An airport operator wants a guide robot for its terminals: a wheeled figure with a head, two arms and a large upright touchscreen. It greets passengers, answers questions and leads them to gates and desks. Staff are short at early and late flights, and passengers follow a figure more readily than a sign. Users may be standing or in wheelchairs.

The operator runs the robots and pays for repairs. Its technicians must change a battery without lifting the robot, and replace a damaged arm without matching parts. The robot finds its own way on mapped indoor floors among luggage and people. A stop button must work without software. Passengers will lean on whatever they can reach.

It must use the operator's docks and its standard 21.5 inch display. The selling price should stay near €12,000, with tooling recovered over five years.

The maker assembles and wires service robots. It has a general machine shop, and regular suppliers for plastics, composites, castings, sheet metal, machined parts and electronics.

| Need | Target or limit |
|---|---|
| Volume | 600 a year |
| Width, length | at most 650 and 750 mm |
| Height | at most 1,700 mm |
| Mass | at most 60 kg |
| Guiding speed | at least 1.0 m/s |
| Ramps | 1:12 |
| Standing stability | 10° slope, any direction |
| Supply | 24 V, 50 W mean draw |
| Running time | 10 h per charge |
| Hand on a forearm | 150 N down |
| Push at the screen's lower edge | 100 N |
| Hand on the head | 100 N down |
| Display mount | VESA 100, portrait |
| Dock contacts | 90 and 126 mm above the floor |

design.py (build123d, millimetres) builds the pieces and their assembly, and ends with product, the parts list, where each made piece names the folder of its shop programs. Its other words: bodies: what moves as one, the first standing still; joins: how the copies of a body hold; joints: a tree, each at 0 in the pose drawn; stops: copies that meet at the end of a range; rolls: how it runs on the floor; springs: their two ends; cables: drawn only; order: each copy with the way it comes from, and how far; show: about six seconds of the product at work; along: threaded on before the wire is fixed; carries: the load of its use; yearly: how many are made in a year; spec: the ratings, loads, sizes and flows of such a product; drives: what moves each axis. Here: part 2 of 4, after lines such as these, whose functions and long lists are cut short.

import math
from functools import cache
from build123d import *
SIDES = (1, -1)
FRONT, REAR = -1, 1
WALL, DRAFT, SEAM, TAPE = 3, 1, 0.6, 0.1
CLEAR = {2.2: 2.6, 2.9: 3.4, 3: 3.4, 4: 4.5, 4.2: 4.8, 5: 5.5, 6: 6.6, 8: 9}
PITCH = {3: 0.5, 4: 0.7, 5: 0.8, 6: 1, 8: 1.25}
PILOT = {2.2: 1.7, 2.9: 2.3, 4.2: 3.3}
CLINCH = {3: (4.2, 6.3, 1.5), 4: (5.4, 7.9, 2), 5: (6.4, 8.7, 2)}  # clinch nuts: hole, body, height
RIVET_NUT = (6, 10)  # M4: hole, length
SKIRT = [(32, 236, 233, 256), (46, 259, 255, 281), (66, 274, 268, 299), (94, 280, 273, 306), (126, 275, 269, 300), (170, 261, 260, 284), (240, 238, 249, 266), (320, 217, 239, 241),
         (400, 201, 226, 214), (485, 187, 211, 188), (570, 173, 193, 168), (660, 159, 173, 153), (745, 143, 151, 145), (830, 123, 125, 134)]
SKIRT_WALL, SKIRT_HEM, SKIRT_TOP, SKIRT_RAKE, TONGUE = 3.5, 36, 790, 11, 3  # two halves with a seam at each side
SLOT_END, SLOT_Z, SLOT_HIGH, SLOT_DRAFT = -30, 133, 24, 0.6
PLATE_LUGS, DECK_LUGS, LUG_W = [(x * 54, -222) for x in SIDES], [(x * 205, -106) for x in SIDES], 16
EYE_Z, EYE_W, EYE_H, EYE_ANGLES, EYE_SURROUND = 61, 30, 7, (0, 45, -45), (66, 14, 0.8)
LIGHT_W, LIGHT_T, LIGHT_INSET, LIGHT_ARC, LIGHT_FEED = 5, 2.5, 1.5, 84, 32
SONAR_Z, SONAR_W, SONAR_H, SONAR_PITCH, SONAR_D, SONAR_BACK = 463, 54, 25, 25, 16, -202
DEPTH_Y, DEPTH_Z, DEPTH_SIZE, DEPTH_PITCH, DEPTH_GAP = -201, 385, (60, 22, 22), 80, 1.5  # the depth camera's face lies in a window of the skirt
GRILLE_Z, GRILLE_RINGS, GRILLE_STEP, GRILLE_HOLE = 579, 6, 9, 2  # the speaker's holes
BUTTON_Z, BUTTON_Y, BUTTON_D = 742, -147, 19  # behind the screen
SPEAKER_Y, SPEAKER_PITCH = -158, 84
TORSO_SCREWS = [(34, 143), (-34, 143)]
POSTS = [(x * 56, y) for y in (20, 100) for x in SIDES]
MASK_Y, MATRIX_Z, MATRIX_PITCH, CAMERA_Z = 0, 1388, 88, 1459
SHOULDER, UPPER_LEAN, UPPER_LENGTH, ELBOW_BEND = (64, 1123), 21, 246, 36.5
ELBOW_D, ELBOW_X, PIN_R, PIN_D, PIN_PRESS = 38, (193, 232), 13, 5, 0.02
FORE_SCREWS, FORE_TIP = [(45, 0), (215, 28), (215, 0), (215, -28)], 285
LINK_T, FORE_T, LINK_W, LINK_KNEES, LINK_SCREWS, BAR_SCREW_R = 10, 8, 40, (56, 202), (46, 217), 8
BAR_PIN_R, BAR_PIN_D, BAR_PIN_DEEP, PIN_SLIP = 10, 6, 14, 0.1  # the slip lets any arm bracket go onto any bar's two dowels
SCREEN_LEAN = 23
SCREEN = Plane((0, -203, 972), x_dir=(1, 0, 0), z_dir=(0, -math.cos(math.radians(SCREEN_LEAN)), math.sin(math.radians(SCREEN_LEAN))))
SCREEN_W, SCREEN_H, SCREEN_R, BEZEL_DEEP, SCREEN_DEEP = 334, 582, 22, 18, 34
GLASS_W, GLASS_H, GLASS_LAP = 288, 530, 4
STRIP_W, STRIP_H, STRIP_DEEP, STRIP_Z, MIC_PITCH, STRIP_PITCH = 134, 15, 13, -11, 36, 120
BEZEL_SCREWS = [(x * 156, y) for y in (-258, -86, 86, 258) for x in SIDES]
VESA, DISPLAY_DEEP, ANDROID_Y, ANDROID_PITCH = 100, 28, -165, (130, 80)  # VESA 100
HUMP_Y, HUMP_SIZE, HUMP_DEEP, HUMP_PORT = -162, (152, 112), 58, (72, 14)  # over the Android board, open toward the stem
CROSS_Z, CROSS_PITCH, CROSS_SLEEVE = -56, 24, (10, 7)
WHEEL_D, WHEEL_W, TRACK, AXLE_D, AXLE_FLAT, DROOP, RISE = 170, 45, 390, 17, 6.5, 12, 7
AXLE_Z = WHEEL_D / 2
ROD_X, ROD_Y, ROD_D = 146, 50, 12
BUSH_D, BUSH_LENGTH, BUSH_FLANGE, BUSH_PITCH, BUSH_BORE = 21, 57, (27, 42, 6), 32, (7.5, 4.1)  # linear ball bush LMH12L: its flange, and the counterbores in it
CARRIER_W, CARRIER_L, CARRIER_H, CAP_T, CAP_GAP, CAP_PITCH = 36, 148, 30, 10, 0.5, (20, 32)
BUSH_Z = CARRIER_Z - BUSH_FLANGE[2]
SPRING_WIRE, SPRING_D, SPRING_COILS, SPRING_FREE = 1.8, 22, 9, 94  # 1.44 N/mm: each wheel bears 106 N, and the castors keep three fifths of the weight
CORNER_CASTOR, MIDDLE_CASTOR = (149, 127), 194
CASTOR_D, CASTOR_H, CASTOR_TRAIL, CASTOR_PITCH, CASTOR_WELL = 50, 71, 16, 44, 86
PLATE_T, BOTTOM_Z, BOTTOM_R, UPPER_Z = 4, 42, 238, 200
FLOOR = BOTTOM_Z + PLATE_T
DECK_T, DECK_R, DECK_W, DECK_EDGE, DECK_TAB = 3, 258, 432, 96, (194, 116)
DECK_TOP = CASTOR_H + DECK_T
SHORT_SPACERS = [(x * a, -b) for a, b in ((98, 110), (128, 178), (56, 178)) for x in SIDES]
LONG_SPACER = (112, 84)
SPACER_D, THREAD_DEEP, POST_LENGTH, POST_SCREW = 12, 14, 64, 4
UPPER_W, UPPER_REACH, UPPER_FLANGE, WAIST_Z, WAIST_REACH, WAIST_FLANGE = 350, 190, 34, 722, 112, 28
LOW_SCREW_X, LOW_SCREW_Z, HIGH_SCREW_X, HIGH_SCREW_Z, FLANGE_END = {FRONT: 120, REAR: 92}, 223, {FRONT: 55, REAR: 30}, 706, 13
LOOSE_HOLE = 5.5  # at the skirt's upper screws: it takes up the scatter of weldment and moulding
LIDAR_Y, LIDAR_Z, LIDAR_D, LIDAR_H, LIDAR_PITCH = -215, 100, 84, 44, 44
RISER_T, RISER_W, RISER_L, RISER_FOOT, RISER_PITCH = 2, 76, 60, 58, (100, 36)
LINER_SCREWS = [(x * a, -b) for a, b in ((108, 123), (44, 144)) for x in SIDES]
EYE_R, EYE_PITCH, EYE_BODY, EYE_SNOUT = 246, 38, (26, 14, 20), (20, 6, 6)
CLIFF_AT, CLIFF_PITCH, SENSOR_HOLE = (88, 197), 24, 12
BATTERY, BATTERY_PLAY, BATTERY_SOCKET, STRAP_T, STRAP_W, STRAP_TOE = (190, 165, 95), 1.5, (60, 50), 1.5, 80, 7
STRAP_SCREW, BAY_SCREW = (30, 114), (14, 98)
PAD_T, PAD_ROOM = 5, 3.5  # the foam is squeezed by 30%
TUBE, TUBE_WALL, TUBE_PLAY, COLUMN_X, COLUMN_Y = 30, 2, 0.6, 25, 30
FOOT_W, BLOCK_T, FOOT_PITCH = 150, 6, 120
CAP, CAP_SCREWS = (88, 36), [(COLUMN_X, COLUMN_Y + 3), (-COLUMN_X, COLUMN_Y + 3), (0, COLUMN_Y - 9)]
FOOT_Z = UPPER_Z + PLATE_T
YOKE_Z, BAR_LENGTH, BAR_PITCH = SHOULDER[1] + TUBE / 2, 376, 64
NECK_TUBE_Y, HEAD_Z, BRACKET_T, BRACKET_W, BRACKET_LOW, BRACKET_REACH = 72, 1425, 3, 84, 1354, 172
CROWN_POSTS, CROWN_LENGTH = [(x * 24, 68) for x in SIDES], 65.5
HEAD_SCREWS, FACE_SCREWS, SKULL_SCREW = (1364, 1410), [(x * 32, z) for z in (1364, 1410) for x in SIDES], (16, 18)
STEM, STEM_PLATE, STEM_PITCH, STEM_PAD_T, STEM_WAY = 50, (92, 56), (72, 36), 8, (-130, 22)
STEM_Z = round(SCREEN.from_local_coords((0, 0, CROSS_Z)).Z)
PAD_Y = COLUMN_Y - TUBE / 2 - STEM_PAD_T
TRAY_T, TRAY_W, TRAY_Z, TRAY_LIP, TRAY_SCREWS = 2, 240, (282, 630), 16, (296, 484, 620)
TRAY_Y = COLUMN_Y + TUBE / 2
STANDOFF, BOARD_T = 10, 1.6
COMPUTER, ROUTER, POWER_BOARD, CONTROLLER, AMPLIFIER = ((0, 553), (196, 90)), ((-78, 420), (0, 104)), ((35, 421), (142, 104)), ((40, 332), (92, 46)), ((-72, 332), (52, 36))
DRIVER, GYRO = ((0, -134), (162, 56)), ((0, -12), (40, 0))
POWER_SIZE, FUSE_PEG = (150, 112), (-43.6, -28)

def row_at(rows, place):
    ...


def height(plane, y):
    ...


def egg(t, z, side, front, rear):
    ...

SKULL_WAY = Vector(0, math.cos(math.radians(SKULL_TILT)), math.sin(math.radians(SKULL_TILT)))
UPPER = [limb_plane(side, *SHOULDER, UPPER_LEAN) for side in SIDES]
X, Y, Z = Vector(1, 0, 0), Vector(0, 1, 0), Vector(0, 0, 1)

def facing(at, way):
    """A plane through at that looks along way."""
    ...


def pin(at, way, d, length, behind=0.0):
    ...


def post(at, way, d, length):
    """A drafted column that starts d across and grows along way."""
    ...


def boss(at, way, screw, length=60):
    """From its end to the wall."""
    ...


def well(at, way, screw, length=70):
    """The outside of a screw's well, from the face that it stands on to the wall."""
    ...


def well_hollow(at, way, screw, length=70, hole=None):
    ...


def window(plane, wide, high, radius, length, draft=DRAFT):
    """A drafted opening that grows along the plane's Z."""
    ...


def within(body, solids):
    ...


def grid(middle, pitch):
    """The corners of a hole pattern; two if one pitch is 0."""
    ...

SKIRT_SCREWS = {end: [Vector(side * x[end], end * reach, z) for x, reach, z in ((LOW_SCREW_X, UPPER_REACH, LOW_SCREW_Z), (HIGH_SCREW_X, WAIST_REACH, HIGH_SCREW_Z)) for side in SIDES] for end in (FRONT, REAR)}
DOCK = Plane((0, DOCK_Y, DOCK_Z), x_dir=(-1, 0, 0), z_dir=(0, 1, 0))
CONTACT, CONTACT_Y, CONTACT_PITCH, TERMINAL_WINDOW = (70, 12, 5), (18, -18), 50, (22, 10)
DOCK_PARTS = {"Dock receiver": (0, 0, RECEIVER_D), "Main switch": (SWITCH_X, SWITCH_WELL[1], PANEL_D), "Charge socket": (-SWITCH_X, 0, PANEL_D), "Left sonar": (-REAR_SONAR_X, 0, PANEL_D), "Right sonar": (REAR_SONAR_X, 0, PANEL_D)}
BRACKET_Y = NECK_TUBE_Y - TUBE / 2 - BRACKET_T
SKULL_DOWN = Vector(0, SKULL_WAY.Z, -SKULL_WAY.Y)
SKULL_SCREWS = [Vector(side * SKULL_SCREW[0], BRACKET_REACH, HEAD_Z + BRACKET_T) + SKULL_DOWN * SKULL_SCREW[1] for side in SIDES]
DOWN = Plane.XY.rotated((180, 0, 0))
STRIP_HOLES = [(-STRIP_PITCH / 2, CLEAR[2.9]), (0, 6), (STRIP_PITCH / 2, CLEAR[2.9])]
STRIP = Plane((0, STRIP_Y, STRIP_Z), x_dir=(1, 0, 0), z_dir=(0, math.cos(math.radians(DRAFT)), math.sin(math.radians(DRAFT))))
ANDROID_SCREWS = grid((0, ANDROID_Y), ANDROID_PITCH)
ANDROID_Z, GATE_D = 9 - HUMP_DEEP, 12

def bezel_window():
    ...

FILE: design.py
def make_screen_bezel(drilled=True):
    rim = Plane.XY.offset(-BEZEL_DEEP)
    grow = 2 * (BEZEL_DEEP + STRIP_Z) * math.tan(math.radians(DRAFT))
    with BuildPart() as bezel:
        add(window(rim, SCREEN_W + grow, SCREEN_H + grow, SCREEN_R, BEZEL_DEEP, -DRAFT))
        fillet(bezel.edges().group_by(Axis.Z)[-1], 4.5)
        with BuildPart(mode=Mode.SUBTRACT) as room:
            add(window(rim, SCREEN_W + grow - 2 * WALL, SCREEN_H + grow - 2 * WALL, SCREEN_R - WALL, BEZEL_DEEP - WALL, -DRAFT))
            fillet(room.edges().group_by(Axis.Z)[-1], 1.5)
        add(bezel_window(), mode=Mode.SUBTRACT)
        add([boss((x, y, -BEZEL_DEEP), Z, 2.9, BEZEL_DEEP - 2) for x, y in BEZEL_SCREWS])
        if drilled:
            add([pin(STRIP.origin + X * x, -STRIP.z_dir, d, WALL + 1, 1) for x, d in STRIP_HOLES], mode=Mode.SUBTRACT)
    return bezel.part


def screen_back_body(depth):
    """The back's outside, or what lies depth inside it."""
    with BuildPart() as body:
        add(window(DOWN.offset(BEZEL_DEEP + SEAM / 2), SCREEN_W - 2 * depth, SCREEN_H - 2 * depth, SCREEN_R - depth, SCREEN_DEEP - BEZEL_DEEP - SEAM / 2 - depth, -3))
        fillet(body.edges().group_by(Axis.Z)[0], 12 - depth)
        root = SCREEN_DEEP - WALL - 1
        add(window(DOWN.offset(root).shift_origin((0, HUMP_Y, -root)), HUMP_SIZE[0] - 2 * depth, HUMP_SIZE[1] - 2 * depth, 8 - depth, HUMP_DEEP - root - depth, -2))
        fillet(body.edges().group_by(Axis.Z)[0], 4.5 - depth)
    return body.part


def screen_back_hollows():
    vents = [window(DOWN.offset(SCREEN_DEEP - WALL - 1).shift_origin((x, y, WALL + 1 - SCREEN_DEEP)), 40, 3, 1.5, WALL + 2) for x in (-80, 80) for y in (-244, -236, -228, 228, 236, 244)]
    port = window(DOWN.offset(SCREEN_DEEP).shift_origin((0, HUMP_Y + (HUMP_SIZE[1] - HUMP_PORT[1]) / 2 + 1, -SCREEN_DEEP)), *HUMP_PORT, 2, HUMP_DEEP)
    return [*vents, port, *(well_hollow((x, y, -BEZEL_DEEP), -Z, 2.9, 30) for x, y in BEZEL_SCREWS)]


def make_screen_back():
    vesa = grid((0, 0), (VESA, VESA))
    with BuildPart() as back:
        add(screen_back_body(0))
        add(screen_back_body(WALL), mode=Mode.SUBTRACT)
        add(within(screen_back_body(WALL / 2), [well((x, y, -BEZEL_DEEP - 1), -Z, 2.9, 30) for x, y in BEZEL_SCREWS]))
        add([post((x, y, -BEZEL_DEEP), -Z, 8, 2) for x, y in BEZEL_SCREWS])
        add([post((x, y, -DISPLAY_DEEP), -Z, 10, 4) for x, y in vesa] + [boss((x, y, ANDROID_Z), -Z, 2.2, 7) for x, y in ANDROID_SCREWS])
        add(screen_back_hollows(), mode=Mode.SUBTRACT)
        with BuildSketch(Plane.XY.offset(-DISPLAY_DEEP)):
            with Locations(*vesa):
                Circle(CLEAR[4] / 2)
            Circle(GATE_D / 2)
        extrude(amount=-SCREEN_DEEP, mode=Mode.SUBTRACT)
    return back.part


MIC_D, MIC_HOLES = 2.5, [MIC_PITCH * (k - 1.5) for k in range(4)]


def make_mic_strip(drilled=True):
    """It stands on the bezel, with four holes toward the visitor."""
    with BuildPart() as strip:
        add(window(Plane.XY, STRIP_W, STRIP_DEEP, 2.5, STRIP_H, -DRAFT))
        fillet(strip.edges().group_by(Axis.Z)[-1], 1.5)
        add(window(Plane.XY, STRIP_W - 3.6, STRIP_DEEP - 3.6, 1, STRIP_H - 2, -DRAFT), mode=Mode.SUBTRACT)
        add([post((x, 0, 0), Z, 5.6, STRIP_H - 1) - post((x, 0, STRIP_H), -Z, PILOT[2.9] - 0.4, STRIP_H) for x in (-STRIP_PITCH / 2, STRIP_PITCH / 2)])
        if drilled:
            add([pin((x, -STRIP_DEEP / 2, STRIP_H / 2), Y, MIC_D, 2.6, 1) for x in MIC_HOLES], mode=Mode.SUBTRACT)
    return strip.part


# ---------------------------------------------------------------- Frame and running gear


def folded(points, t):
    """The section of a sheet bent along this middle line, with an inside radius of one thickness."""
    points = [Vector(p) for p in points]
    ways = [(b - a).normalized() for a, b in zip(points, points[1:])]
    mitres = [Z.cross(a + b) / (1 + a.dot(b)) * t / 2 for a, b in zip(ways[:1] + ways, ways + ways[-1:])]
    with BuildSketch() as section:
        Polygon(*(p - m for p, m in zip(points, mitres)), *[p + m for p, m in zip(points, mitres)][::-1], align=None)
        for p, m, a, b in zip(points[1:], mitres[1:], ways, ways[1:]):
            inside = math.copysign(1, a.cross(b).Z)
            for corner, radius in ((p + m * inside, t), (p - m * inside, 2 * t)):
                fillet(section.vertices().sort_by_distance(corner)[0], radius)
    return section.sketch


def holes(places, d):
    with BuildSketch() as pattern:
        with Locations(*places):
            Circle(d / 2)
    return pattern.sketch


def quadrants(x, y):
    return [(a * x, b * y) for b in SIDES for a in SIDES]


def tapped(at, way, d, deep):
    """A blind tapped hole: its thread, and the drill three pitches further."""
    return pin(at, way, d, deep) + pin(at, way, d - PITCH[d], deep + 3 * PITCH[d])


def reamed(at, way, d, deep):
    """A blind reamed hole, and the drill half a millimetre further with its point."""
    drill = round(d - 0.2, 1)
    return pin(at, way, d, deep) + pin(at, way, drill, deep + 0.5) + Solid.make_cone(drill / 2, 0, 0.3 * drill, facing(at, way).offset(deep + 0.5))


def both_ends(places):
    """Places on the front deck, and the same on the rear one, which is turned round."""
    return [*places, *((-x, -y) for x, y in places)]


RODS, LONG_SPACERS, DECK_SPACERS = quadrants(ROD_X, ROD_Y), quadrants(*LONG_SPACER), both_ends(SHORT_SPACERS)
FRONT_CASTORS = [*((side * CORNER_CASTOR[0], -CORNER_CASTOR[1]) for side in SIDES), (0, -MIDDLE_CASTOR)]
CASTORS, CASTOR_SCREWS = both_ends(FRONT_CASTORS), [p for at in FRONT_CASTORS for p in grid(at, (CASTOR_PITCH, CASTOR_PITCH))]
# The infrared sensors hang under the front deck and look along their Y; the cliff sensors look down through the bottom plate
EYES = [Plane((EYE_R * math.sin(a), -EYE_R * math.cos(a), CASTOR_H), x_dir=(math.cos(a), math.sin(a), 0), z_dir=-Z) for a in map(math.radians, EYE_ANGLES)]
EYE_SCREWS = [tuple(eye.from_local_coords((side * EYE_PITCH / 2, 0, 0)))[:2] for eye in EYES for side in SIDES]
CLIFFS = both_ends(grid((0, -CLIFF_AT[1]), (2 * CLIFF_AT[0], 0)))
CLIFF_SCREWS = [p for at in CLIFFS for p in grid(at, (CLIFF_PITCH, 0))]
LIDAR_SCREWS, RISER_SCREWS = grid((0, LIDAR_Y), (LIDAR_PITCH, LIDAR_PITCH)), grid((0, LIDAR_Y), RISER_PITCH)
FOOT_SCREWS, STRAP_SCREWS = grid((0, COLUMN_Y), (FOOT_PITCH, FOOT_PITCH)), quadrants(*STRAP_SCREW)[:2]
FRONT_WAY, REAR_WAY, WAIST_WAY, BUTTON_WAY, YOKE_WAY = (0, -69), (0, 140), (0, 72), (0, -40), (0, 116)
MOTOR_WAYS, LIGHT_WAYS, DECK_WAYS = grid((0, -10), (208, 0)), both_ends([(62, -128)]), both_ends(grid((0, -150), (216, 0)))
LARGE_WAY, SMALL_WAY, DECK_WAY = 36, 26, 16


def make_bottom_plate():
    """Open notches clear the castors, and each wheel drops out through it with its axle cap."""
    with BuildPart() as plate:
        with BuildSketch() as plan:
            Circle(BOTTOM_R)
            with GridLocations(TRACK + WHEEL_W, 0, 2, 1):
                Rectangle(2 * WHEEL_W + 10, 2 * CORNER_CASTOR[1], mode=Mode.SUBTRACT)
            with Locations(*(Rot(0, 0, math.degrees(math.atan2(y, x))) * Pos(math.hypot(x, y) + 30, 0) for x, y in CASTORS)):
                SlotCenterToCenter(60, CASTOR_WELL, mode=Mode.SUBTRACT)
            fillet(plan.vertices().filter_by(lambda v: math.hypot(v.X, v.Y) > BOTTOM_R - 0.1 or abs(v.Y) < CORNER_CASTOR[1] - 38), 4)
            with GridLocations(2 * ROD_X + CARRIER_W, 0, 2, 1):
                RectangleRounded(2 * CARRIER_W + 10, CAP_PITCH[1] + 26, 6, mode=Mode.SUBTRACT)
            for places, d in ((LIGHT_WAYS, SMALL_WAY), (CLIFFS, SENSOR_HOLE), (RODS + LONG_SPACERS + DECK_SPACERS, CLEAR[6]), (PLATE_LUGS + quadrants(*BAY_SCREW), 4), (CLIFF_SCREWS, 3)):
                add(holes(places, d), mode=Mode.SUBTRACT)
        extrude(amount=PLATE_T)
    return plate.part


def make_castor_deck():
    """One in front with the lidar and the infrared sensors, and one behind."""
    with BuildPart() as deck:
        with BuildSketch() as plan:
            Circle(DECK_R)
            with Locations((0, -DECK_EDGE)):
                Rectangle(DECK_W, DECK_R, align=(Align.CENTER, Align.MAX), mode=Mode.INTERSECT)
            # A tab at each side takes a lug of the base ring
            with GridLocations(2 * DECK_TAB[0] + 100, 0, 2, 1), Locations((0, -DECK_TAB[1])):
                Rectangle(100, 100, align=(Align.CENTER, Align.MAX), mode=Mode.SUBTRACT)
            fillet(plan.vertices().filter_by(lambda v: abs(v.X) > DECK_TAB[0] - 1), 2)
            tapped_m4 = RISER_SCREWS + LINER_SCREWS + DECK_LUGS + [(x, -y) for x, y in STRAP_SCREWS]
            for places, d in ((SHORT_SPACERS, CLEAR[6]), (CASTOR_SCREWS, CLINCH[5][0]), (tapped_m4, 4), (EYE_SCREWS, 3), ([tuple(eye.origin)[:2] for eye in EYES], SENSOR_HOLE), (DECK_WAYS[:2], DECK_WAY)):
                add(holes(places, d), mode=Mode.SUBTRACT)
        extrude(amount=DECK_T)
    return deck.part


def make_lidar_riser():
    """A hat over the middle castor's screws; the lidar's leads run under it."""
    t, x, z = RISER_T, (RISER_W - RISER_T) / 2, LIDAR_Z - DECK_TOP - RISER_T / 2
    with BuildPart() as riser:
        extrude(Plane.XZ * folded([(-RISER_FOOT, t / 2), (-x, t / 2), (-x, z), (x, z), (x, t / 2), (RISER_FOOT, t / 2)], t), amount=RISER_L / 2, both=True)
        for places, d in ((grid((0, 0), (LIDAR_PITCH, LIDAR_PITCH)), CLEAR[3]), (grid((0, 0), RISER_PITCH), CLEAR[4]), ([(0, 0)], 24)):
            extrude(holes(places, d), amount=z + t, mode=Mode.SUBTRACT)
    return riser.part


def make_upper_deck():
    """Its flanges carry the skirt. Two holes let a driver through to the battery strap's screws."""
    t, y, wide = PLATE_T, UPPER_REACH - PLATE_T / 2, {end: x + FLANGE_END for end, x in LOW_SCREW_X.items()}
    with BuildPart() as deck:
        extrude(Plane.YZ * folded([(-y, UPPER_FLANGE), (-y, t / 2), (y, t / 2), (y, UPPER_FLANGE)], t), amount=UPPER_W, both=True)
        with BuildSketch():
            half = [(wide[FRONT], -UPPER_REACH - 1), (wide[FRONT], -UPPER_REACH + 22), (UPPER_W / 2, -80), (UPPER_W / 2, 80), (wide[REAR], UPPER_REACH - 22), (wide[REAR], UPPER_REACH + 1)]
            Polygon(*half, *((-a, b) for a, b in half[::-1]), align=None)
            for places, d in ((RODS + LONG_SPACERS, CLEAR[6]), (FOOT_SCREWS, CLEAR[8]), (grid(*DRIVER), 4), (STRAP_SCREWS, 12), ([FRONT_WAY, REAR_WAY], LARGE_WAY), (MOTOR_WAYS, SMALL_WAY)):
                add(holes(places, d), mode=Mode.SUBTRACT)
        extrude(amount=UPPER_FLANGE, mode=Mode.INTERSECT)
        add([pin(at - Z * UPPER_Z, -Y * end, d, t) for end, d in ((FRONT, CLEAR[4.2]), (REAR, 4)) for at in SKIRT_SCREWS[end][:2]], mode=Mode.SUBTRACT)
    return deck.part


def make_pillar(length, screw=6):
    """A spacer, post or guide rod, tapped at both ends."""
    with BuildPart() as pillar:
        Cylinder(SPACER_D / 2, length, align=(Align.CENTER, Align.CENTER, Align.MIN))
        chamfer(pillar.edges().filter_by(GeomType.CIRCLE), 0.5)
        add([tapped((0, 0, 0), Z, screw, THREAD_DEEP), tapped((0, 0, length), -Z, screw, THREAD_DEEP)], mode=Mode.SUBTRACT)
    return pillar.part


def make_short_spacer():
    """Tapped through."""
    return make_pillar(CASTOR_H - FLOOR)


def make_long_spacer():
    return make_pillar(UPPER_Z - FLOOR)


def make_guide_rod():
    return make_pillar(UPPER_Z - FLOOR)


def make_shawl_post():
    return make_pillar(POST_LENGTH, POST_SCREW)


def make_crown_post():
    """Its rubber pad bears under the skull's crown."""
    return make_pillar(CROWN_LENGTH, POST_SCREW)


SLOT_DEEP, SLOT_W, CAP_THREAD, BUSH_THREAD = AXLE_D / 2 + AXLE_FLAT - CAP_GAP, AXLE_D + 0.1, 14, 12
BUSH_SCREWS = [p for side in SIDES for p in grid((0, side * ROD_Y), (0, BUSH_PITCH))]


def make_wheel_carrier():
    """The axle's flat bears on the floor of its slot; the bushes' flanges are screwed under it."""
    with BuildPart() as carrier:
        with BuildSketch():
            RectangleRounded(CARRIER_W, CARRIER_L, 8)
            add(holes(grid((0, 0), (0, 2 * ROD_Y)), BUSH_D), mode=Mode.SUBTRACT)
        extrude(amount=CARRIER_H)
        chamfer(carrier.edges().filter_by(GeomType.CIRCLE).filter_by(lambda e: e.is_closed), 0.4)
        Box(CARRIER_W, SLOT_W, 2 * SLOT_DEEP, mode=Mode.SUBTRACT)
        add([tapped((x, y, 0), Z, 6, CAP_THREAD) for x, y in grid((0, 0), CAP_PITCH)] + [tapped((x, y, 0), Z, 4, BUSH_THREAD) for x, y in BUSH_SCREWS], mode=Mode.SUBTRACT)
    return carrier.part


def make_axle_cap():
    with BuildPart() as cap:
        with BuildSketch():
            RectangleRounded(CARRIER_W + 2, CAP_PITCH[1] + 20, 5)
            add(holes(grid((0, 0), CAP_PITCH), CLEAR[6]), mode=Mode.SUBTRACT)
        extrude(amount=CAP_T)
    return cap.part


def sleeve(outside, bore, length, edge=0.0):
    with BuildPart() as tube:
        with BuildSketch():
            Circle(outside / 2)
            Circle(bore / 2, mode=Mode.SUBTRACT)
        extrude(amount=length)
        if edge:
            chamfer(tube.edges().filter_by(GeomType.CIRCLE), edge)
    return tube.part


GUIDE_Z, GUIDE_D, GUIDE_BORE, GUIDE_FLANGE, BUMP_T = BUSH_Z + BUSH_LENGTH, 17, 12.5, (24, 3), 6
GUIDE_LENGTH, SPRING_Z = UPPER_Z - BUMP_T - RISE - GUIDE_Z, GUIDE_Z + GUIDE_FLANGE[1]
SPRING_FITTED = UPPER_Z - SPRING_Z


def make_wheel_spring():
    return sleeve(SPRING_D, SPRING_D - 2 * SPRING_WIRE, SPRING_FITTED)


def make_spring_guide():
    """The spring stands on its flange; its end meets a rubber ring under the upper deck at the top of the wheel's travel."""
    with BuildPart() as guide:
        with BuildSketch(Plane.XZ):
            bore, r, rim = GUIDE_BORE / 2, GUIDE_D / 2, GUIDE_FLANGE[0] / 2
            Polygon((bore, 0), (rim, 0), (rim, GUIDE_FLANGE[1]), (r, GUIDE_FLANGE[1]), (r, GUIDE_LENGTH - 0.5), (r - 0.5, GUIDE_LENGTH), (bore, GUIDE_LENGTH), align=None)
        revolve(axis=Axis.Z)
    return guide.part


BATTERY_Z = FLOOR + STRAP_T
BATTERY_TOP, BATTERY_PAD = BATTERY_Z + BATTERY[2], (50, 130, PAD_T)


def make_battery_tray():
    x, t, reach = BATTERY[0] / 2 + BATTERY_PLAY + STRAP_T, STRAP_T, BAY_SCREW[1] + 7
    with BuildPart() as tray:
        extrude(Plane.XZ * folded([(-x + t / 2, 20), (-x + t / 2, t / 2), (x - t / 2, t / 2), (x - t / 2, 20)], t), amount=reach, both=True)
        with BuildSketch():
            Rectangle(2 * x + 2, BATTERY[1])
            RectangleRounded(2 * BAY_SCREW[0] + 16, 2 * reach, 4)
            add(holes(quadrants(*BAY_SCREW), CLEAR[4]), mode=Mode.SUBTRACT)
        extrude(amount=20, mode=Mode.INTERSECT)
    return tray.part


def make_battery_strap():
    """Its toe hooks under the front deck, and its heel is screwed onto the rear one from above."""
    t = STRAP_T
    y, top, toe, heel = BATTERY[1] / 2 + BATTERY_PLAY + t / 2, BATTERY_TOP + PAD_ROOM + t / 2, CASTOR_H - t / 2, DECK_TOP + t / 2
    with BuildPart() as strap:
        extrude(Plane.YZ * folded([(-DECK_EDGE - STRAP_TOE, toe), (-y, toe), (-y, top), (y, top), (y, heel), (STRAP_SCREW[1] + 8, heel)], t), amount=STRAP_W / 2, both=True)
        add([pin((a, b, DECK_TOP), Z, CLEAR[4], t) for a, b in STRAP_SCREWS], mode=Mode.SUBTRACT)
    return strap.part


def square_tube(side, length):
    with BuildPart() as tube:
        with BuildSketch():
            RectangleRounded(side, side, 2 * TUBE_WALL)
            RectangleRounded(side - 2 * TUBE_WALL, side - 2 * TUBE_WALL, TUBE_WALL, mode=Mode.SUBTRACT)
        extrude(amount=length)
    return tube.part


COLUMN_Z, COLUMN_TOP = FOOT_Z + BLOCK_T, YOKE_Z - BLOCK_T
COLUMNS = [(side * COLUMN_X, COLUMN_Y) for side in SIDES]


def make_column_tube():
    with BuildPart() as tube:
        add(square_tube(TUBE, COLUMN_TOP - COLUMN_Z))
        add([pin((0, TUBE / 2, z - COLUMN_Z), -Y, RIVET_NUT[0], TUBE_WALL) for z in TRAY_SCREWS], mode=Mode.SUBTRACT)
    return tube.part


def make_column_foot():
    with BuildPart() as foot:
        with BuildSketch():
            with Locations((0, COLUMN_Y)):
                RectangleRounded(FOOT_W, FOOT_W, 12)
            for places, d in ((FOOT_SCREWS, CLEAR[8]), (COLUMNS, 10), (grid(*GYRO), 3)):
                add(holes(places, d), mode=Mode.SUBTRACT)
        extrude(amount=BLOCK_T)
    return foot.part

def make_waist_plate():
    """Its flanges hang down and carry the top of the skirt."""
    t, y, wide = PLATE_T, WAIST_REACH - PLATE_T / 2, {end: x + FLANGE_END for end, x in HIGH_SCREW_X.items()}
    with BuildPart() as plate:
        extrude(Plane.YZ * folded([(-y, t - WAIST_FLANGE), (-y, t / 2), (y, t / 2), (y, t - WAIST_FLANGE)], t), amount=wide[FRONT] + 1, both=True)
        with BuildSketch():
            half = [(wide[FRONT], -WAIST_REACH - 1), (wide[FRONT], WAIST_REACH - 50), (wide[REAR], WAIST_REACH - 22), (wide[REAR], WAIST_REACH + 1)]
            Polygon(*half, *((-a, b) for a, b in half[::-1]), align=None)
        extrude(amount=WAIST_FLANGE, both=True, mode=Mode.INTERSECT)
        with BuildSketch(Plane.XY):
            # Each tube lies against its window's inner and front edge; the play is on the other two
            with Locations(*((side * (COLUMN_X + TUBE_PLAY / 2), COLUMN_Y + TUBE_PLAY / 2) for side in SIDES)):
                RectangleRounded(TUBE + TUBE_PLAY, TUBE + TUBE_PLAY, TUBE_WALL)
            add(holes([WAIST_WAY, BUTTON_WAY], LARGE_WAY))
        extrude(amount=t, mode=Mode.SUBTRACT)
        add([pin(at - Z * WAIST_Z, -Y * end, d, t) for end, d in ((FRONT, LOOSE_HOLE), (REAR, 4)) for at in SKIRT_SCREWS[end][2:]], mode=Mode.SUBTRACT)
    return plate.part


def make_stem_plate(t, hole):
    with BuildPart() as plate:
        with BuildSketch():
            RectangleRounded(*STEM_PLATE, 4)
            add(holes(grid((0, 0), STEM_PITCH), hole), mode=Mode.SUBTRACT)
            SlotOverall(30, 16, rotation=90, mode=Mode.SUBTRACT)
        extrude(amount=t)
    return plate.part


def make_stem_pad():
    return make_stem_plate(STEM_PAD_T, 6)


def make_stem_flange():
    return make_stem_plate(PLATE_T, CLEAR[6])


STEM_ROOT = facing((0, PAD_Y - PLATE_T, STEM_Z), -Y)
CROSS_BOLTS = [SCREEN.from_local_coords((0, side * CROSS_PITCH / 2, CROSS_Z)) for side in SIDES]
STEM_LENGTH = round(STEM_ROOT.to_local_coords(SCREEN.from_local_coords((0, 0, CROSS_Z))).Z + 19)
STEM_PORT = Vector(0, STEM_WAY[0], STEM_Z - STEM / 2)


def make_stem_tube():
    """Its end is mitred to the screen's lean; the screen's leads leave through its underside."""
    with BuildPart() as tube:
        add(square_tube(STEM, STEM_LENGTH + STEM))
        split(bisect_by=Plane.XY.offset(STEM_LENGTH).rotated((-SCREEN_LEAN, 0, 0)), keep=Keep.BOTTOM)
        add([pin(STEM_ROOT.to_local_coords(at), X, CROSS_SLEEVE[0] + 0.2, STEM, STEM) for at in CROSS_BOLTS], mode=Mode.SUBTRACT)
        add(pin(STEM_ROOT.to_local_coords(STEM_PORT), Y, STEM_WAY[1], TUBE_WALL), mode=Mode.SUBTRACT)
    return tube.part


def make_cross_sleeve():
    """Welded through the stem, it takes the cross bolt's squeeze."""
    return sleeve(*CROSS_SLEEVE, STEM)


ANGLE_T = 3


def make_screen_angle():
    t, reach = ANGLE_T, VESA / 2 + 12
    x, z, tip = STEM / 2 + t / 2, -SCREEN_DEEP - t / 2, CROSS_Z - 13
    with BuildPart() as angle:
        extrude(Plane.XZ * folded([(reach, z), (x, z), (x, tip)], t), amount=reach, both=True)
        with BuildSketch(Plane.YZ):
            Polygon((-reach, 0), (-reach, z - 13), (-26, tip), (26, tip), (reach, z - 13), (reach, 0), align=None)
            add(holes(grid((0, CROSS_Z), (CROSS_PITCH, 0)), CLEAR[6]), mode=Mode.SUBTRACT)
        extrude(amount=reach, mode=Mode.INTERSECT)
        add([pin((VESA / 2, side * VESA / 2, z), Z, CLEAR[4], t, t) for side in SIDES], mode=Mode.SUBTRACT)
    return angle.part


def make_column_cap():
    with BuildPart() as cap:
        with BuildSketch():
            with Locations((0, COLUMN_Y)):
                RectangleRounded(*CAP, 4)
            add(holes(CAP_SCREWS, 6), mode=Mode.SUBTRACT)
        extrude(amount=BLOCK_T)
    return cap.part


BAR_SCREWS = grid((0, SHOULDER[0]), (BAR_PITCH, 0))


def make_yoke():
    """On the column's cap: it carries the shoulder bar, the neck, the torso and the shawl."""
    with BuildPart() as yoke:
        with BuildSketch() as plan:
            half = [(68, 8), (68, 112), (42, TORSO_SCREWS[0][1] + 8)]
            Polygon(*half, *((-x, y) for x, y in half[::-1]), align=None)
            fillet(plan.vertices(), 8)
            for places, d in ((CAP_SCREWS + BAR_SCREWS, CLEAR[6]), (POSTS, CLEAR[POST_SCREW]), (TORSO_SCREWS, CLEAR[4.2]), ([YOKE_WAY], SMALL_WAY)):
                add(holes(places, d), mode=Mode.SUBTRACT)
        extrude(amount=BLOCK_T)
    return yoke.part


NECK_Z, NECK_PORT = YOKE_Z + BLOCK_T, 52


def make_neck_tube():
    with BuildPart() as tube:
        add(square_tube(TUBE, HEAD_Z - 2 * BRACKET_T - NECK_Z))
        add([pin((0, -TUBE / 2, z - NECK_Z), Y, RIVET_NUT[0], TUBE_WALL) for z in HEAD_SCREWS] + [pin((0, TUBE / 2, NECK_PORT), -Y, 20, TUBE_WALL)], mode=Mode.SUBTRACT)
    return tube.part


def make_head_bracket():
    """It hangs on the neck tube; the face is screwed to its front leg and the skull to its rear one."""
    t = BRACKET_T
    knee = Vector(BRACKET_REACH + t / 2 * (SKULL_WAY.Z - 1) / SKULL_WAY.Y, HEAD_Z + t / 2)
    with BuildPart() as bracket:
        extrude(Plane.YZ * folded([(BRACKET_Y + t / 2, BRACKET_LOW), (BRACKET_Y + t / 2, HEAD_Z + t / 2), knee, knee + Vector(SKULL_DOWN.Y, SKULL_DOWN.Z) * 26], t), amount=BRACKET_W / 2, both=True)
        with BuildSketch(Plane.XY.offset(BRACKET_LOW)):
            half = [(BRACKET_W / 2, 0), (BRACKET_W / 2, 90), (26, 140), (26, 200)]
            Polygon(*half, *((-x, y) for x, y in half[::-1]), align=None)
            add(holes([(0, NECK_TUBE_Y + 3)], 20) + holes(CROWN_POSTS, CLEAR[POST_SCREW]), mode=Mode.SUBTRACT)
        extrude(amount=100, mode=Mode.INTERSECT)
        # Two holes let the driver through to the skull's screws
        access = [(at.X, round(at.Z - (at.Y - BRACKET_Y) * SKULL_WAY.Z / SKULL_WAY.Y)) for at in SKULL_SCREWS]
        front = [(x, z, d) for places, d in ((FACE_SCREWS, CLINCH[4][0]), ([(0, z) for z in HEAD_SCREWS], CLEAR[4]), (access, 12)) for x, z in places]
        add([pin((x, BRACKET_Y, z), Y, d, t) for x, z, d in front] + [pin(at, -SKULL_WAY, CLEAR[4.2], t + 1, 1) for at in SKULL_SCREWS], mode=Mode.SUBTRACT)
    return bracket.part


def bar_holes():
    """The shoulder bar's tapped holes: mouth and way."""
    along = UPPER[0].x_dir * BAR_SCREW_R
    return [(X * side * BAR_LENGTH / 2 + along * k, -X * side) for side in SIDES for k in SIDES] + [(Vector(x, 0, TUBE / 2), -Z) for x, _ in BAR_SCREWS]


def bar_seats():
    """The reamed holes for two dowels in each end, across the screws: mouth and way."""
    return [(X * side * BAR_LENGTH / 2 + UPPER[0].y_dir * BAR_PIN_R * k, -X * side) for side in SIDES for k in SIDES]


def make_shoulder_bar():
    with BuildPart() as bar:
        Box(BAR_LENGTH, TUBE, TUBE)
        add([tapped(at, way, 6, THREAD_DEEP + 2) for at, way in bar_holes()], mode=Mode.SUBTRACT)
        add([reamed(at, way, BAR_PIN_D - PIN_PRESS, BAR_PIN_DEEP + 1.5) for at, way in bar_seats()], mode=Mode.SUBTRACT)
    return bar.part


BAR_BOLTS, BAR_PINS = grid((0, 0), (2 * BAR_SCREW_R, 0)), grid((0, 0), (0, 2 * BAR_PIN_R))


def make_arm_bracket():
    """Inside the upper arm, from the shoulder bar to the elbow. Two dowels take the shoulder's torque; the elbow's dowel takes one hole on the left and the other on the right."""
    low, high, r = BAR_LENGTH / 2 + LINK_T / 2, ELBOW_X[1] + LINK_T / 2, LINK_W / 2
    dowels = [(UPPER_LENGTH + PIN_R * math.cos(math.radians(ELBOW_BEND)), side * PIN_R * math.sin(math.radians(ELBOW_BEND))) for side in SIDES]
    with BuildPart() as link:
        extrude(Plane.XZ * folded([(-r - 1, low), (LINK_KNEES[0], low), (LINK_KNEES[1], high), (UPPER_LENGTH + r + 1, high)], LINK_T), amount=LINK_W, both=True)
        with BuildSketch():
            with Locations((UPPER_LENGTH / 2, 0)):
                SlotCenterToCenter(UPPER_LENGTH, LINK_W)
            for places, d in ((BAR_BOLTS, CLEAR[6]), (BAR_PINS, BAR_PIN_D + PIN_SLIP), ([(s, 0) for s in LINK_SCREWS], CLEAR[2.9]), ([(UPPER_LENGTH, 0)], 8.4), (dowels, PIN_D + 0.1)):
                add(holes(places, d), mode=Mode.SUBTRACT)
        extrude(amount=300, mode=Mode.INTERSECT)
    return link.part


def make_forearm_bracket():
    """It carries a hand's load to the elbow; the forearm's screws clamp it between both shells."""
    r, (wrist, wide) = ELBOW_D / 2 - 1, FORE_SCREWS[1]
    with BuildPart() as link:
        with BuildSketch() as plan:
            half = [(0, r), (wrist - 30, r), (wrist - 9, wide + 8), (wrist + 9, wide + 8), (FORE_TIP + 9, 9)]
            Polygon(*((s, -y) for s, y in half), *half[::-1], align=None)
            fillet(plan.vertices().filter_by(lambda v: v.X > r), 8)
            Circle(r)
            for places, d in (([*FORE_SCREWS, (FORE_TIP, 0)], CLEAR[2.9]), ([(0, 0)], 8.4), ([(PIN_R, 0)], PIN_D + 0.1)):
                add(holes(places, d), mode=Mode.SUBTRACT)
        extrude(amount=FORE_T)
    return link.part


ELBOW_LENGTH = ELBOW_X[1] - ELBOW_X[0]
PIN_LENGTH = ELBOW_LENGTH + 2 * FORE_T


def make_elbow_sleeve():
    with BuildPart() as elbow:
        Cylinder(ELBOW_D / 2, ELBOW_LENGTH, align=(Align.CENTER, Align.CENTER, Align.MIN))
        chamfer(elbow.edges().filter_by(GeomType.CIRCLE), 0.5)
        extrude(holes([(0, 0)], 8) + holes([(PIN_R, 0)], PIN_D - PIN_PRESS), amount=ELBOW_LENGTH, mode=Mode.SUBTRACT)
    return elbow.part


TRAY = Plane((0, TRAY_Y, 0), x_dir=(-1, 0, 0), z_dir=(0, 1, 0))
TRAY_FIXINGS = [(x, z) for z in TRAY_SCREWS for x, _ in COLUMNS]
UNIT_SCREWS = grid(*COMPUTER) + grid(*ROUTER)
BOARD_SCREWS = grid(*POWER_BOARD) + grid(*CONTROLLER) + grid(*AMPLIFIER)


def make_electronics_tray():
    x, t = TRAY_W / 2 - TRAY_T / 2, TRAY_T
    with BuildPart() as tray:
        extrude(Plane.XZ.offset(-TRAY_Z[0]) * folded([(-x, TRAY_LIP), (-x, t / 2), (x, t / 2), (x, TRAY_LIP)], t), amount=TRAY_Z[1] - TRAY_Z[0], dir=Y)
        for places, d in ((TRAY_FIXINGS, CLEAR[4]), (UNIT_SCREWS + BOARD_SCREWS, CLINCH[3][0])):
            extrude(holes(places, d), amount=t, mode=Mode.SUBTRACT)
    return tray.part


def make_charge_contact():
    """Two screws hold it to the block; a third clamps its lead's lug straight onto the brass."""
    with BuildPart() as contact:
        with BuildSketch():
            SlotOverall(*CONTACT[:2])
            add(holes(grid((0, 0), (CONTACT_PITCH, 0)), 3) + holes([(0, 0)], 4), mode=Mode.SUBTRACT)
        extrude(amount=CONTACT[2])
    return contact.part


def make_power_board():
    with BuildPart() as board:
        with BuildSketch():
            Rectangle(*POWER_SIZE)
            add(holes(grid((0, 0), POWER_BOARD[1]), 3.2) + holes([FUSE_PEG], 2.4), mode=Mode.SUBTRACT)
        extrude(amount=BOARD_T)
    return board.part


# ---------------------------------------------------------------- Bought parts

UP = (Align.CENTER, Align.CENTER, Align.MIN)
HEADS = {"ISO4762": {3: (5.5, 3), 4: (7, 4), 5: (8.5, 5), 6: (10, 6), 8: (13, 8)}, "ISO7380": {4: (7.6, 2.2), 5: (9.5, 2.75), 6: (10.5, 3.3), 8: (14, 4.4)},
         "ISO7045": {3: (5.6, 2.4), 4: (8, 3.1)}, "TAPPING": {2.2: (4.2, 1.8), 2.9: (5.5, 2.4), 4.2: (8, 3.5)}}


def turned(*points):
    with BuildPart() as part:
        with BuildSketch(Plane.XZ):
            Polygon(*points, align=None)
        revolve(axis=Axis.Z)
    return part.part


@cache
def make_screw(name):
    kind, size = name.split()
    d, length = map(float, size.lstrip("M").split("x"))
    across, high = HEADS[kind][d]
    r, tip = across / 2, (0.4 * d, 0.8 * d) if kind == "TAPPING" else (0.1 * d, 0.1 * d)
    crown = {"ISO4762": [(r, 0.9 * high), (0.9 * r, high)], "ISO7380": [(r, 0.15 * high), (0.85 * r, 0.5 * high), (0.42 * r, high)]}.get(kind, [(r, 0.5 * high), (0.62 * r, high)])
    with BuildPart() as screw:
        add(turned((0, -length), (d / 2 - tip[0], -length), (d / 2, tip[1] - length), (d / 2, 0), (r, 0), *crown, (0, high)))
        with BuildSketch(Plane.XY.offset(high)):
            if kind in ("ISO4762", "ISO7380"):
                RegularPolygon(d * (0.4 if kind == "ISO4762" else 0.3), 6, major_radius=False)
            else:
                Rectangle(d, d / 5)
                Rectangle(d / 5, d)
        extrude(amount=-0.55 * high, mode=Mode.SUBTRACT)
    return screw.part


def make_nut(d, flats, high, crown=0.0):
    with BuildPart() as nut:
        with BuildSketch():
            RegularPolygon(flats / 2, 6, major_radius=False)
        extrude(amount=high)
        if crown:
            Cylinder(flats * 0.45, high + crown, align=UP)
        Cylinder(d / 2, high + crown, align=UP, mode=Mode.SUBTRACT)
    return nut.part


def make_clinch_nut(d):
    hole, body, high = CLINCH[d]
    return turned((d / 2, -0.9), (hole / 2, -0.9), (hole / 2, 0), (body / 2, 0), (body / 2, high), (d / 2, high))


def make_rivet_nut():
    """Its outer end lies flush at z = 0. Its thin head and the bulge that setting raises behind the wall are left off"""
    r, length = RIVET_NUT[0] / 2, RIVET_NUT[1]
    return turned((2, -length), (r, -length), (r, 0), (2, 0))


def make_grommet(hole, plate):
    r = hole / 2
    return turned((r - 1.5, -1.5), (r + 1.5, -1.5), (r + 1.5, 0), (r, 0), (r, plate), (r + 1.5, plate), (r + 1.5, plate + 1.5), (r - 1.5, plate + 1.5))


def make_dowel(d, length):
    r, edge = d / 2, d / 10
    return turned((0, 0), (r - edge, 0), (r, edge), (r, length - edge), (r - edge, length), (0, length))


def make_bush():
    """A sealed linear ball bush on its oval flange."""
    wide, long, t = BUSH_FLANGE
    with BuildPart() as bush:
        with BuildSketch():
            Circle(long / 2)
            Rectangle(wide, long, mode=Mode.INTERSECT)
            Circle(BUSH_D / 2 - 1, mode=Mode.SUBTRACT)
            add(holes(grid((0, 0), (0, BUSH_PITCH)), CLEAR[4]), mode=Mode.SUBTRACT)
        extrude(amount=t)
        add(sleeve(BUSH_D - RUN / 2, ROD_D + RUN, BUSH_LENGTH, 0.4))
        extrude(holes(grid((0, 0), (0, BUSH_PITCH)), BUSH_BORE[0]), amount=BUSH_BORE[1], mode=Mode.SUBTRACT)
    return bush.part


RUN = 0.04  # play of the bushes on their rods
LUG_T, LUG_REACH, LUG_HIGH, WAVE_T = 0.8, 7.5, 9, 0.5


def make_ring_lug():
    """Its barrel is bent up."""
    with BuildPart() as lug:
        with BuildSketch():
            Circle(4)
            Rectangle(LUG_REACH, 4, align=(Align.MIN, Align.CENTER))
            Circle(2.15, mode=Mode.SUBTRACT)
        extrude(amount=LUG_T)
        add(pin((LUG_REACH, 0, 0), Z, 4.4, LUG_HIGH))
    return lug.part


RIM_R, STATOR_R, BEARING, BEARING_Z = 68, 56, (35, 10), (-24, 9)  # bearings 6003
AXLE_END = ROD_X - CARRIER_W / 2 - TRACK / 2


def make_motor_stator():
    """The hub motor's fixed part: a hollow axle with its flat, the spider, 27 wound teeth and the encoder's head."""
    with BuildPart() as stator:
        add(turned((3.5, AXLE_END), (AXLE_D / 2, AXLE_END), (AXLE_D / 2, -13.5), (12, -13.5), (12, -4), (36, -4), (36, -13), (42, -13), (42, 11), (36, 11), (36, 0), (12, 0), (12, 8.5), (AXLE_D / 2, 8.5),
                   (AXLE_D / 2, 19), (0, 19), (0, -10), (3.5, -10)))
        with BuildSketch(Plane.XY.offset(-13)):
            with PolarLocations((STATOR_R + 40) / 2, 27):
                Rectangle(STATOR_R - 40, 8)
        extrude(amount=24)
        with Locations((0, 26, -8)):
            Box(14, 10, 9)
        with Locations((AXLE_FLAT, 0, AXLE_END)):
            Box(5, AXLE_D, CARRIER_W + 2, align=(Align.MIN, Align.CENTER, Align.MIN), mode=Mode.SUBTRACT)
    return stator.part


def make_motor_rotor():
    """Its turning shell, with the magnet ring and both bearing seats."""
    w, seat, (near, far) = WHEEL_W / 2, BEARING[0] / 2, BEARING_Z
    return turned((AXLE_D / 2 + 1, near - 2), (22, near - 2), (26, 1 - w), (RIM_R, 1 - w), (RIM_R, w - 1), (30, w - 1), (26, w), (0, w), (0, 20), (14, 20), (14, far + BEARING[1]), (seat, far + BEARING[1]), (seat, far),
                  (22, far), (22, 17), (STATOR_R + 1, 17), (STATOR_R + 1, -18), (22, -18), (22, near + BEARING[1]), (seat, near + BEARING[1]), (seat, near), (14, near), (14, near - 0.5), (AXLE_D / 2 + 1, near - 0.5))


def make_tyre():
    with BuildPart() as tyre:
        add(sleeve(WHEEL_D, 2 * RIM_R, WHEEL_W).moved(Pos(0, 0, -WHEEL_W / 2)))
        fillet(tyre.edges().filter_by(GeomType.CIRCLE).group_by(SortBy.RADIUS)[-1], 8)
        add([sleeve(WHEEL_D + 2, WHEEL_D - 4, 2).moved(Pos(0, 0, z - 1)) for z in (-7, 7)], mode=Mode.SUBTRACT)
    return tyre.part


CASTOR_PLATE_T, CASTOR_W, CASTOR_RACE = 2.5, 20, 40
CASTOR_AXLE = Vector(0, CASTOR_TRAIL, CASTOR_D / 2 - CASTOR_H)


def make_castor_plate():
    with BuildPart() as plate:
        with BuildSketch():
            RectangleRounded(CASTOR_PITCH + 14, CASTOR_PITCH + 14, 6)
            add(holes(grid((0, 0), (CASTOR_PITCH, CASTOR_PITCH)), CLEAR[5]), mode=Mode.SUBTRACT)
        extrude(amount=-CASTOR_PLATE_T)
        add(pin((0, 0, 0), -Z, CASTOR_RACE, 10))
        add(turned((0, -10), (6.05, -10), (6.05, -6.05), (10.05, -6.05), (10.05, -2.95), (0, -2.95)), mode=Mode.SUBTRACT)
    return plate.part


def make_castor_fork():
    with BuildPart() as fork:
        add(turned((0, -15), (CASTOR_RACE / 2 - 1, -15), (CASTOR_RACE / 2 - 1, -10.05), (6, -10.05), (6, -6), (10, -6), (10, -3), (0, -3)))
        for side in SIDES:
            with BuildSketch(Plane.YZ.offset(side * (CASTOR_W / 2 + 1.55))):
                Polygon((-13, -13), (CASTOR_AXLE.Y - 6, CASTOR_AXLE.Z - 3), (CASTOR_AXLE.Y + 7, CASTOR_AXLE.Z), (13, -13), align=None)
                add(holes([(CASTOR_AXLE.Y, CASTOR_AXLE.Z)], 15))
            extrude(amount=1.5, both=True)
        add(pin(CASTOR_AXLE, X, 6, CASTOR_W / 2 + 5, CASTOR_W / 2 + 5))
    return fork.part


def make_castor_wheel():
    with BuildPart() as wheel:
        add(sleeve(CASTOR_D, 6.1, CASTOR_W).moved(Pos(0, 0, -CASTOR_W / 2)))
        fillet(wheel.edges().filter_by(GeomType.CIRCLE).group_by(SortBy.RADIUS)[-1], 6)
    return wheel.part


def make_battery():
    with BuildPart() as battery:
        Box(*BATTERY, align=UP)
        fillet(battery.edges(), 4)
        with Locations(*((side * BATTERY_SOCKET[0], BATTERY_SOCKET[1], BATTERY[2]) for side in SIDES)):
            Box(16, 8, 8, align=UP)  # XT60 and data sockets
    return battery.part


def make_lidar():
    """Its turret has a window at the slot's height."""
    r = LIDAR_D / 2
    with BuildPart() as lidar:
        add(turned((0, 0), (r, 0), (r, 22), (r - 3, 25), (r - 4, LIDAR_H - 2), (r - 6, LIDAR_H), (0, LIDAR_H)))
        add(window(facing((0, 6 - r, SLOT_Z - LIDAR_Z), -Y), 24, 9, 4.5, 6), mode=Mode.SUBTRACT)
        extrude(holes(grid((0, 0), (LIDAR_PITCH, LIDAR_PITCH)), 3), amount=7, mode=Mode.SUBTRACT)
    return lidar.part


def make_unit(size, pitch, screw, base=2.0, fins=0, sockets=()):
    """A boxed or bare electronic unit: its base with screw holes, its body, its cooling fins and its sockets (x, y, z)."""
    with BuildPart() as unit:
        with BuildSketch():
            RectangleRounded(max(size[0], pitch[0] + 8), max(size[1], pitch[1] + 8), 2)
            add(holes(grid((0, 0), pitch), CLEAR[screw]), mode=Mode.SUBTRACT)
        extrude(amount=base)
        Box(*size, align=UP)
        if fins:
            with Locations((0, 0, size[2])):
                with GridLocations(size[0] / fins, 0, fins - 1, 1):
                    Box(size[0] / fins - 3, size[1], 14, mode=Mode.SUBTRACT)
        if sockets:
            with Locations(*sockets):
                Box(10, 10, 8)
    return unit.part


def make_speaker():
    """Its frame lies on z = 0, its magnet toward +Z."""
    with BuildPart() as speaker:
        with BuildSketch():
            RectangleRounded(SPEAKER_PITCH + 14, SPEAKER_PITCH + 14, 7)
            add(holes(grid((0, 0), (SPEAKER_PITCH, SPEAKER_PITCH)), CLEAR[4.2]), mode=Mode.SUBTRACT)
        extrude(amount=2)
        add(turned((0, 0), (46, 0), (46, 4), (24, 24), (32, 24), (32, 42), (0, 42)))
        add(turned((0, -1), (42, -1), (42, 0), (12, 18), (0, 14)), mode=Mode.SUBTRACT)
    return speaker.part


def make_sonar():
    """Two transducers on their board, which lies on the back of the bezel."""
    with BuildPart() as sonar:
        with BuildSketch():
            SlotOverall(SONAR_W - 1, SONAR_H - 1)
        extrude(amount=-BOARD_T)
        cans = grid((0, 0), (SONAR_PITCH, 0))
        extrude(holes(cans, SONAR_D), amount=12)
        extrude(Plane.XY.offset(10) * holes(cans, SONAR_D - 3), amount=2, mode=Mode.SUBTRACT)
        with Locations((0, 0, -4)):
            Box(10, 5, 6)
    return sonar.part


def make_panel_part(d, length, *head):
    """A switch, socket or sensor for a round panel hole; the panel's face is z = 0."""
    return turned((0, -length), (d / 2 - 2, -length), (d / 2 - 2, -14), (d / 2, -14), (d / 2, 0), *head)


def hem_plane(end):
    return Plane((0, 0, SKIRT_HEM), x_dir=X, z_dir=(0, -end * math.sin(math.radians(SLOT_DRAFT)), math.cos(math.radians(SLOT_DRAFT))))


def on_hem(end, angle, inward):
    """A point of the skirt's lower edge, so far inside its skin."""
    t = math.radians(angle if end == FRONT else 180 - angle)
    p = egg(t, *row_at(SKIRT, height(hem_plane(end), egg(t, *row_at(SKIRT, SKIRT_HEM)).Y)))
    p -= Vector(p.X, p.Y).normalized() * inward
    return Vector(p.X, p.Y, height(hem_plane(end), p.Y))


def make_light_strip(end):
    """Taped under the hem, from seam to seam."""
    outer, inner = ([tuple(hem_plane(end).to_local_coords(on_hem(end, LIGHT_ARC * k / 6, LIGHT_INSET + w)))[:2] for k in range(-6, 7)] for w in (0, LIGHT_W))
    with BuildPart() as strip:
        with BuildSketch(hem_plane(end)):
            with BuildLine():
                Spline(*outer)
                Spline(*inner)
                Line(outer[0], inner[0])
                Line(outer[-1], inner[-1])
            make_face()
        extrude(amount=LIGHT_T, dir=-hem_plane(end).z_dir)
    return strip.part


GLASS_T, PANEL = 2, (292, 496, 12)  # 21.5 inch, 476 x 268 active


def make_touch_glass():
    with BuildPart() as glass:
        with BuildSketch(Plane.XY.offset(-WALL)):
            Rectangle(GLASS_W + 2 * GLASS_LAP, GLASS_H + 2 * GLASS_LAP)
        extrude(amount=-GLASS_T)
    return glass.part


def make_display():
    with BuildPart() as display:
        with BuildSketch(Plane.XY.offset(-WALL - GLASS_T)):
            Rectangle(*PANEL[:2])
        extrude(amount=-PANEL[2])
        with BuildSketch(Plane.XY.offset(-DISPLAY_DEEP)):
            RectangleRounded(VESA + 24, VESA + 24, 6)
            add(holes(grid((0, 0), (VESA, VESA)), 4), mode=Mode.SUBTRACT)
            Rectangle(70, 2 * VESA, mode=Mode.SUBTRACT)
        extrude(amount=DISPLAY_DEEP - WALL - GLASS_T - PANEL[2])
    return display.part


def make_camera():
    with BuildPart() as camera:
        add(make_unit((16, 16, 10), (26, 0), 2.9, BOARD_T))
        add(turned((0, 10), (7, 10), (7, 35), (5, 35), (0, 36)))
    return camera.part


def make_block(*size):
    with BuildPart() as block:
        Box(*size, align=UP)
    return block.part


def make_computer():
    return make_unit((180, 125, 48), COMPUTER[1], 3, fins=15, sockets=[(x, -62, 34) for x in COMPUTER_PORTS])


def make_router():
    return make_unit((60, 90, 24), ROUTER[1], 3, sockets=[(x, y, 24) for x, y in ROUTER_PORTS])


def make_wheel_driver():
    return make_unit((150, 88, 32), DRIVER[1], 4, fins=12, sockets=[(x, 44, 14) for x in DRIVER_PORTS])


def make_controller():
    return make_unit((76, 40, 4), CONTROLLER[1], 3, BOARD_T, sockets=[(x, y, 6) for x, y in CONTROLLER_PORTS])


def make_amplifier():
    return make_unit((24, 30, 14), AMPLIFIER[1], 3, BOARD_T, 4, [(x, y, 5) for x, y in AMPLIFIER_PORTS])


def make_inertial_unit():
    return make_unit((28, 24, 14), GYRO[1], 3, sockets=[(0, 11, 9)])


def make_depth_camera():
    """Its ears stand on two bosses of the skirt, and its socket is at the back."""
    return make_unit(DEPTH_SIZE, (DEPTH_PITCH, 0), 2.9, sockets=[(0, 0, -3)])


def make_infrared_sensor():
    """Its lenses reach up to the ring's window, and its socket through the deck."""
    with BuildPart() as sensor:
        add(make_unit(EYE_BODY, (EYE_PITCH, 0), 3))
        with BuildSketch(facing((0, EYE_BODY[1] / 2, CASTOR_H - EYE_Z), Y)):
            SlotOverall(*EYE_SNOUT[:2])
        extrude(amount=EYE_SNOUT[2])
        Box(8, 6, 2 * EYE_SOCKET)
    return sensor.part


def make_cliff_sensor():
    with BuildPart() as sensor:
        add(make_unit((16, 14, 14), (CLIFF_PITCH, 0), 3, sockets=[(0, 6, CLIFF_SOCKET)]))
        add(pin((0, 0, 0), -Z, SENSOR_HOLE - 2, PLATE_T))
    return sensor.part


def make_android_board():
    """Its supply, audio and RJ45 sockets face the hump's opening; those for the microphones and the display stand upright."""
    with BuildPart() as board:
        add(make_unit((120, 70, 4), ANDROID_PITCH, 2.2, BOARD_T))
        for x, size in ANDROID_PORTS:
            with Locations((x, ANDROID_EDGE, BOARD_T)):
                Box(*size, align=(Align.CENTER, Align.MAX, Align.MIN))
        with Locations(*((x, 0, BOARD_T) for x in ANDROID_HEADERS)):
            Box(14, 7, HEADER_H, align=UP)
    return board.part


def make_face_matrix():
    return make_unit((80, 80, 6), (MATRIX_PITCH, MATRIX_PITCH), 2.9, BOARD_T)


EYE_SOCKET, CLIFF_SOCKET = 5, 8
ANDROID_PORTS, ANDROID_EDGE, ANDROID_HEADERS, HEADER_H = [(-22, (9, 14, 11)), (0, (12, 14, 6)), (22, (16, 21, 13.5))], ANDROID_PITCH[1] / 2 + 4, (0, 45), 8
COMPUTER_PORTS, DRIVER_PORTS = (-72, -48, 4, 44, 64), (-60, -30, 30, 60, 45)
ROUTER_PORTS, AMPLIFIER_PORTS = [(-16, 24), (0, 24), (16, 24), (0, -24)], [(-18, 0), (18, 6), (18, -6)]
CONTROLLER_PORTS = [(x, y) for y in (-14, 14) for x in (-30, -18, -6, 6, 18, 30)]

# ---------------------------------------------------------------- Assembly

SCREWS = {
    "Pillar screw": "ISO7380 M6x16", "Spacer screw": "ISO7380 M6x16", "Castor deck screw": "ISO7380 M6x12", "Upper deck screw": "ISO7380 M6x16", "Axle screw": "ISO4762 M6x20",
    "Castor screw": "ISO7380 M5x10", "Strap screw": "ISO7380 M4x8", "Sensor screw": "ISO7045 M3x6", "Lidar screw": "ISO4762 M3x8", "Liner screw": "ISO7045 M4x8", "Foot bolt": "ISO4762 M8x20",
    "Bush screw": "ISO4762 M4x12", "Bay screw": "ISO7380 M4x6", "Riser screw": "ISO7380 M4x6", "Terminal screw": "ISO7045 M4x6", "Tip screw": "TAPPING 2.9x16",
    "Driver screw": "ISO7045 M4x6", "Gyro screw": "ISO7045 M3x6", "Tray screw": "ISO7380 M4x12", "Unit screw": "ISO7045 M3x6", "Board screw": "ISO7045 M3x6", "Ring screw": "ISO7380 M4x8",
    "Front skirt screw": "TAPPING 4.2x16", "Rear skirt screw": "ISO7045 M4x8", "Speaker screw": "TAPPING 4.2x13", "Depth screw": "TAPPING 2.9x9.5", "Dock screw": "TAPPING 4.2x13", "Contact screw": "ISO7045 M3x8",
    "Cover screw": "TAPPING 4.2x16", "Waist screw": "TAPPING 4.2x19", "Torso screw": "TAPPING 4.2x16", "Yoke screw": "ISO4762 M6x12", "Post screw": "ISO7380 M4x16", "Bar screw": "ISO4762 M6x20",
    "Stem screw": "ISO4762 M6x10", "Shawl screw": "ISO7045 M4x12", "Strip screw": "TAPPING 2.9x13", "Android screw": "TAPPING 2.2x6.5", "Bezel screw": "TAPPING 2.9x13", "Display screw": "ISO7380 M4x16",
    "Cross bolt": "ISO4762 M6x65", "Skull screw": "TAPPING 4.2x13", "Crown screw": "ISO7380 M4x12", "Head screw": "ISO7380 M4x12", "Face screw": "ISO7045 M4x8", "Matrix screw": "TAPPING 2.9x9.5", "Shoulder screw": "ISO7380 M6x20",
    "Link screw": "TAPPING 2.9x19", "Inner elbow screw": "ISO7380 M8x20", "Outer elbow screw": "ISO7380 M8x20", "Upper arm screw": "TAPPING 2.9x13", "Forearm screw": "TAPPING 2.9x19",
}
WHEELS = [Plane((side * TRACK / 2, 0, AXLE_Z), x_dir=Z, z_dir=X * side) for side in SIDES]
HALF_TURNS = [Rot(0, 0, 0), Rot(0, 0, 180)]
CASTOR_SEATS = [Pos(x, y, CASTOR_H) for x, y in CASTORS]
DECK_CASTOR_SCREWS = both_ends(CASTOR_SCREWS)
BUTTON, SONAR, SPEAKER = facing((0, BUTTON_Y, BUTTON_Z), -Y), facing((0, SONAR_BACK, SONAR_Z), -Y), facing((0, SPEAKER_Y, GRILLE_Z), Y)
PANEL_LENGTH, NUT_H = 26, 3
BUFFER, BUMP_RING = (SPRING_D, ROD_D + 0.4, BUSH_Z - DROOP - FLOOR), (GUIDE_D, ROD_D + 0.4, BUMP_T)
DOCK_SEATS = {name: DOCK.location * Pos(x, 0, -deep) for name, (x, deep, _) in DOCK_PARTS.items()}
TERMINALS = [DOCK.location * Pos(0, y) * Rot(180, 0, 0) for y in CONTACT_Y]


def seat(at, way):
    """The place of a screw whose head bears at at and whose shank points along way."""
    return facing(at, -Vector(way)).location


if __name__ == "__main__":
    screw = {name: make_screw(size) for name, size in SCREWS.items()}

    rod, long_spacer, short_spacer, shawl_post, deck = make_guide_rod(), make_long_spacer(), make_short_spacer(), make_shawl_post(), make_castor_deck()
    carrier, axle_cap, spring, guide, bush, buffer = make_wheel_carrier(), make_axle_cap(), make_wheel_spring(), make_spring_guide(), make_bush(), sleeve(*BUFFER)
    stator, rotor, tyre, bearing = make_motor_stator(), make_motor_rotor(), make_tyre(), sleeve(BEARING[0], AXLE_D + 0.04, BEARING[1], 0.3)
    castor_plate, castor_fork, castor_wheel, clinch_nut = make_castor_plate(), make_castor_fork(), make_castor_wheel(), {d: make_clinch_nut(d) for d in CLINCH}
    column_tube, angle, contact, infrared, cliff, standoff = make_column_tube(), make_screen_angle(), make_charge_contact(), make_infrared_sensor(), make_cliff_sensor(), sleeve(4.2, 3, STANDOFF)
    bump_ring, deck_grommet, ring_lug, wave_washer = sleeve(*BUMP_RING), make_grommet(DECK_WAY, DECK_T), make_ring_lug(), sleeve(9, 4.3, WAVE_T)
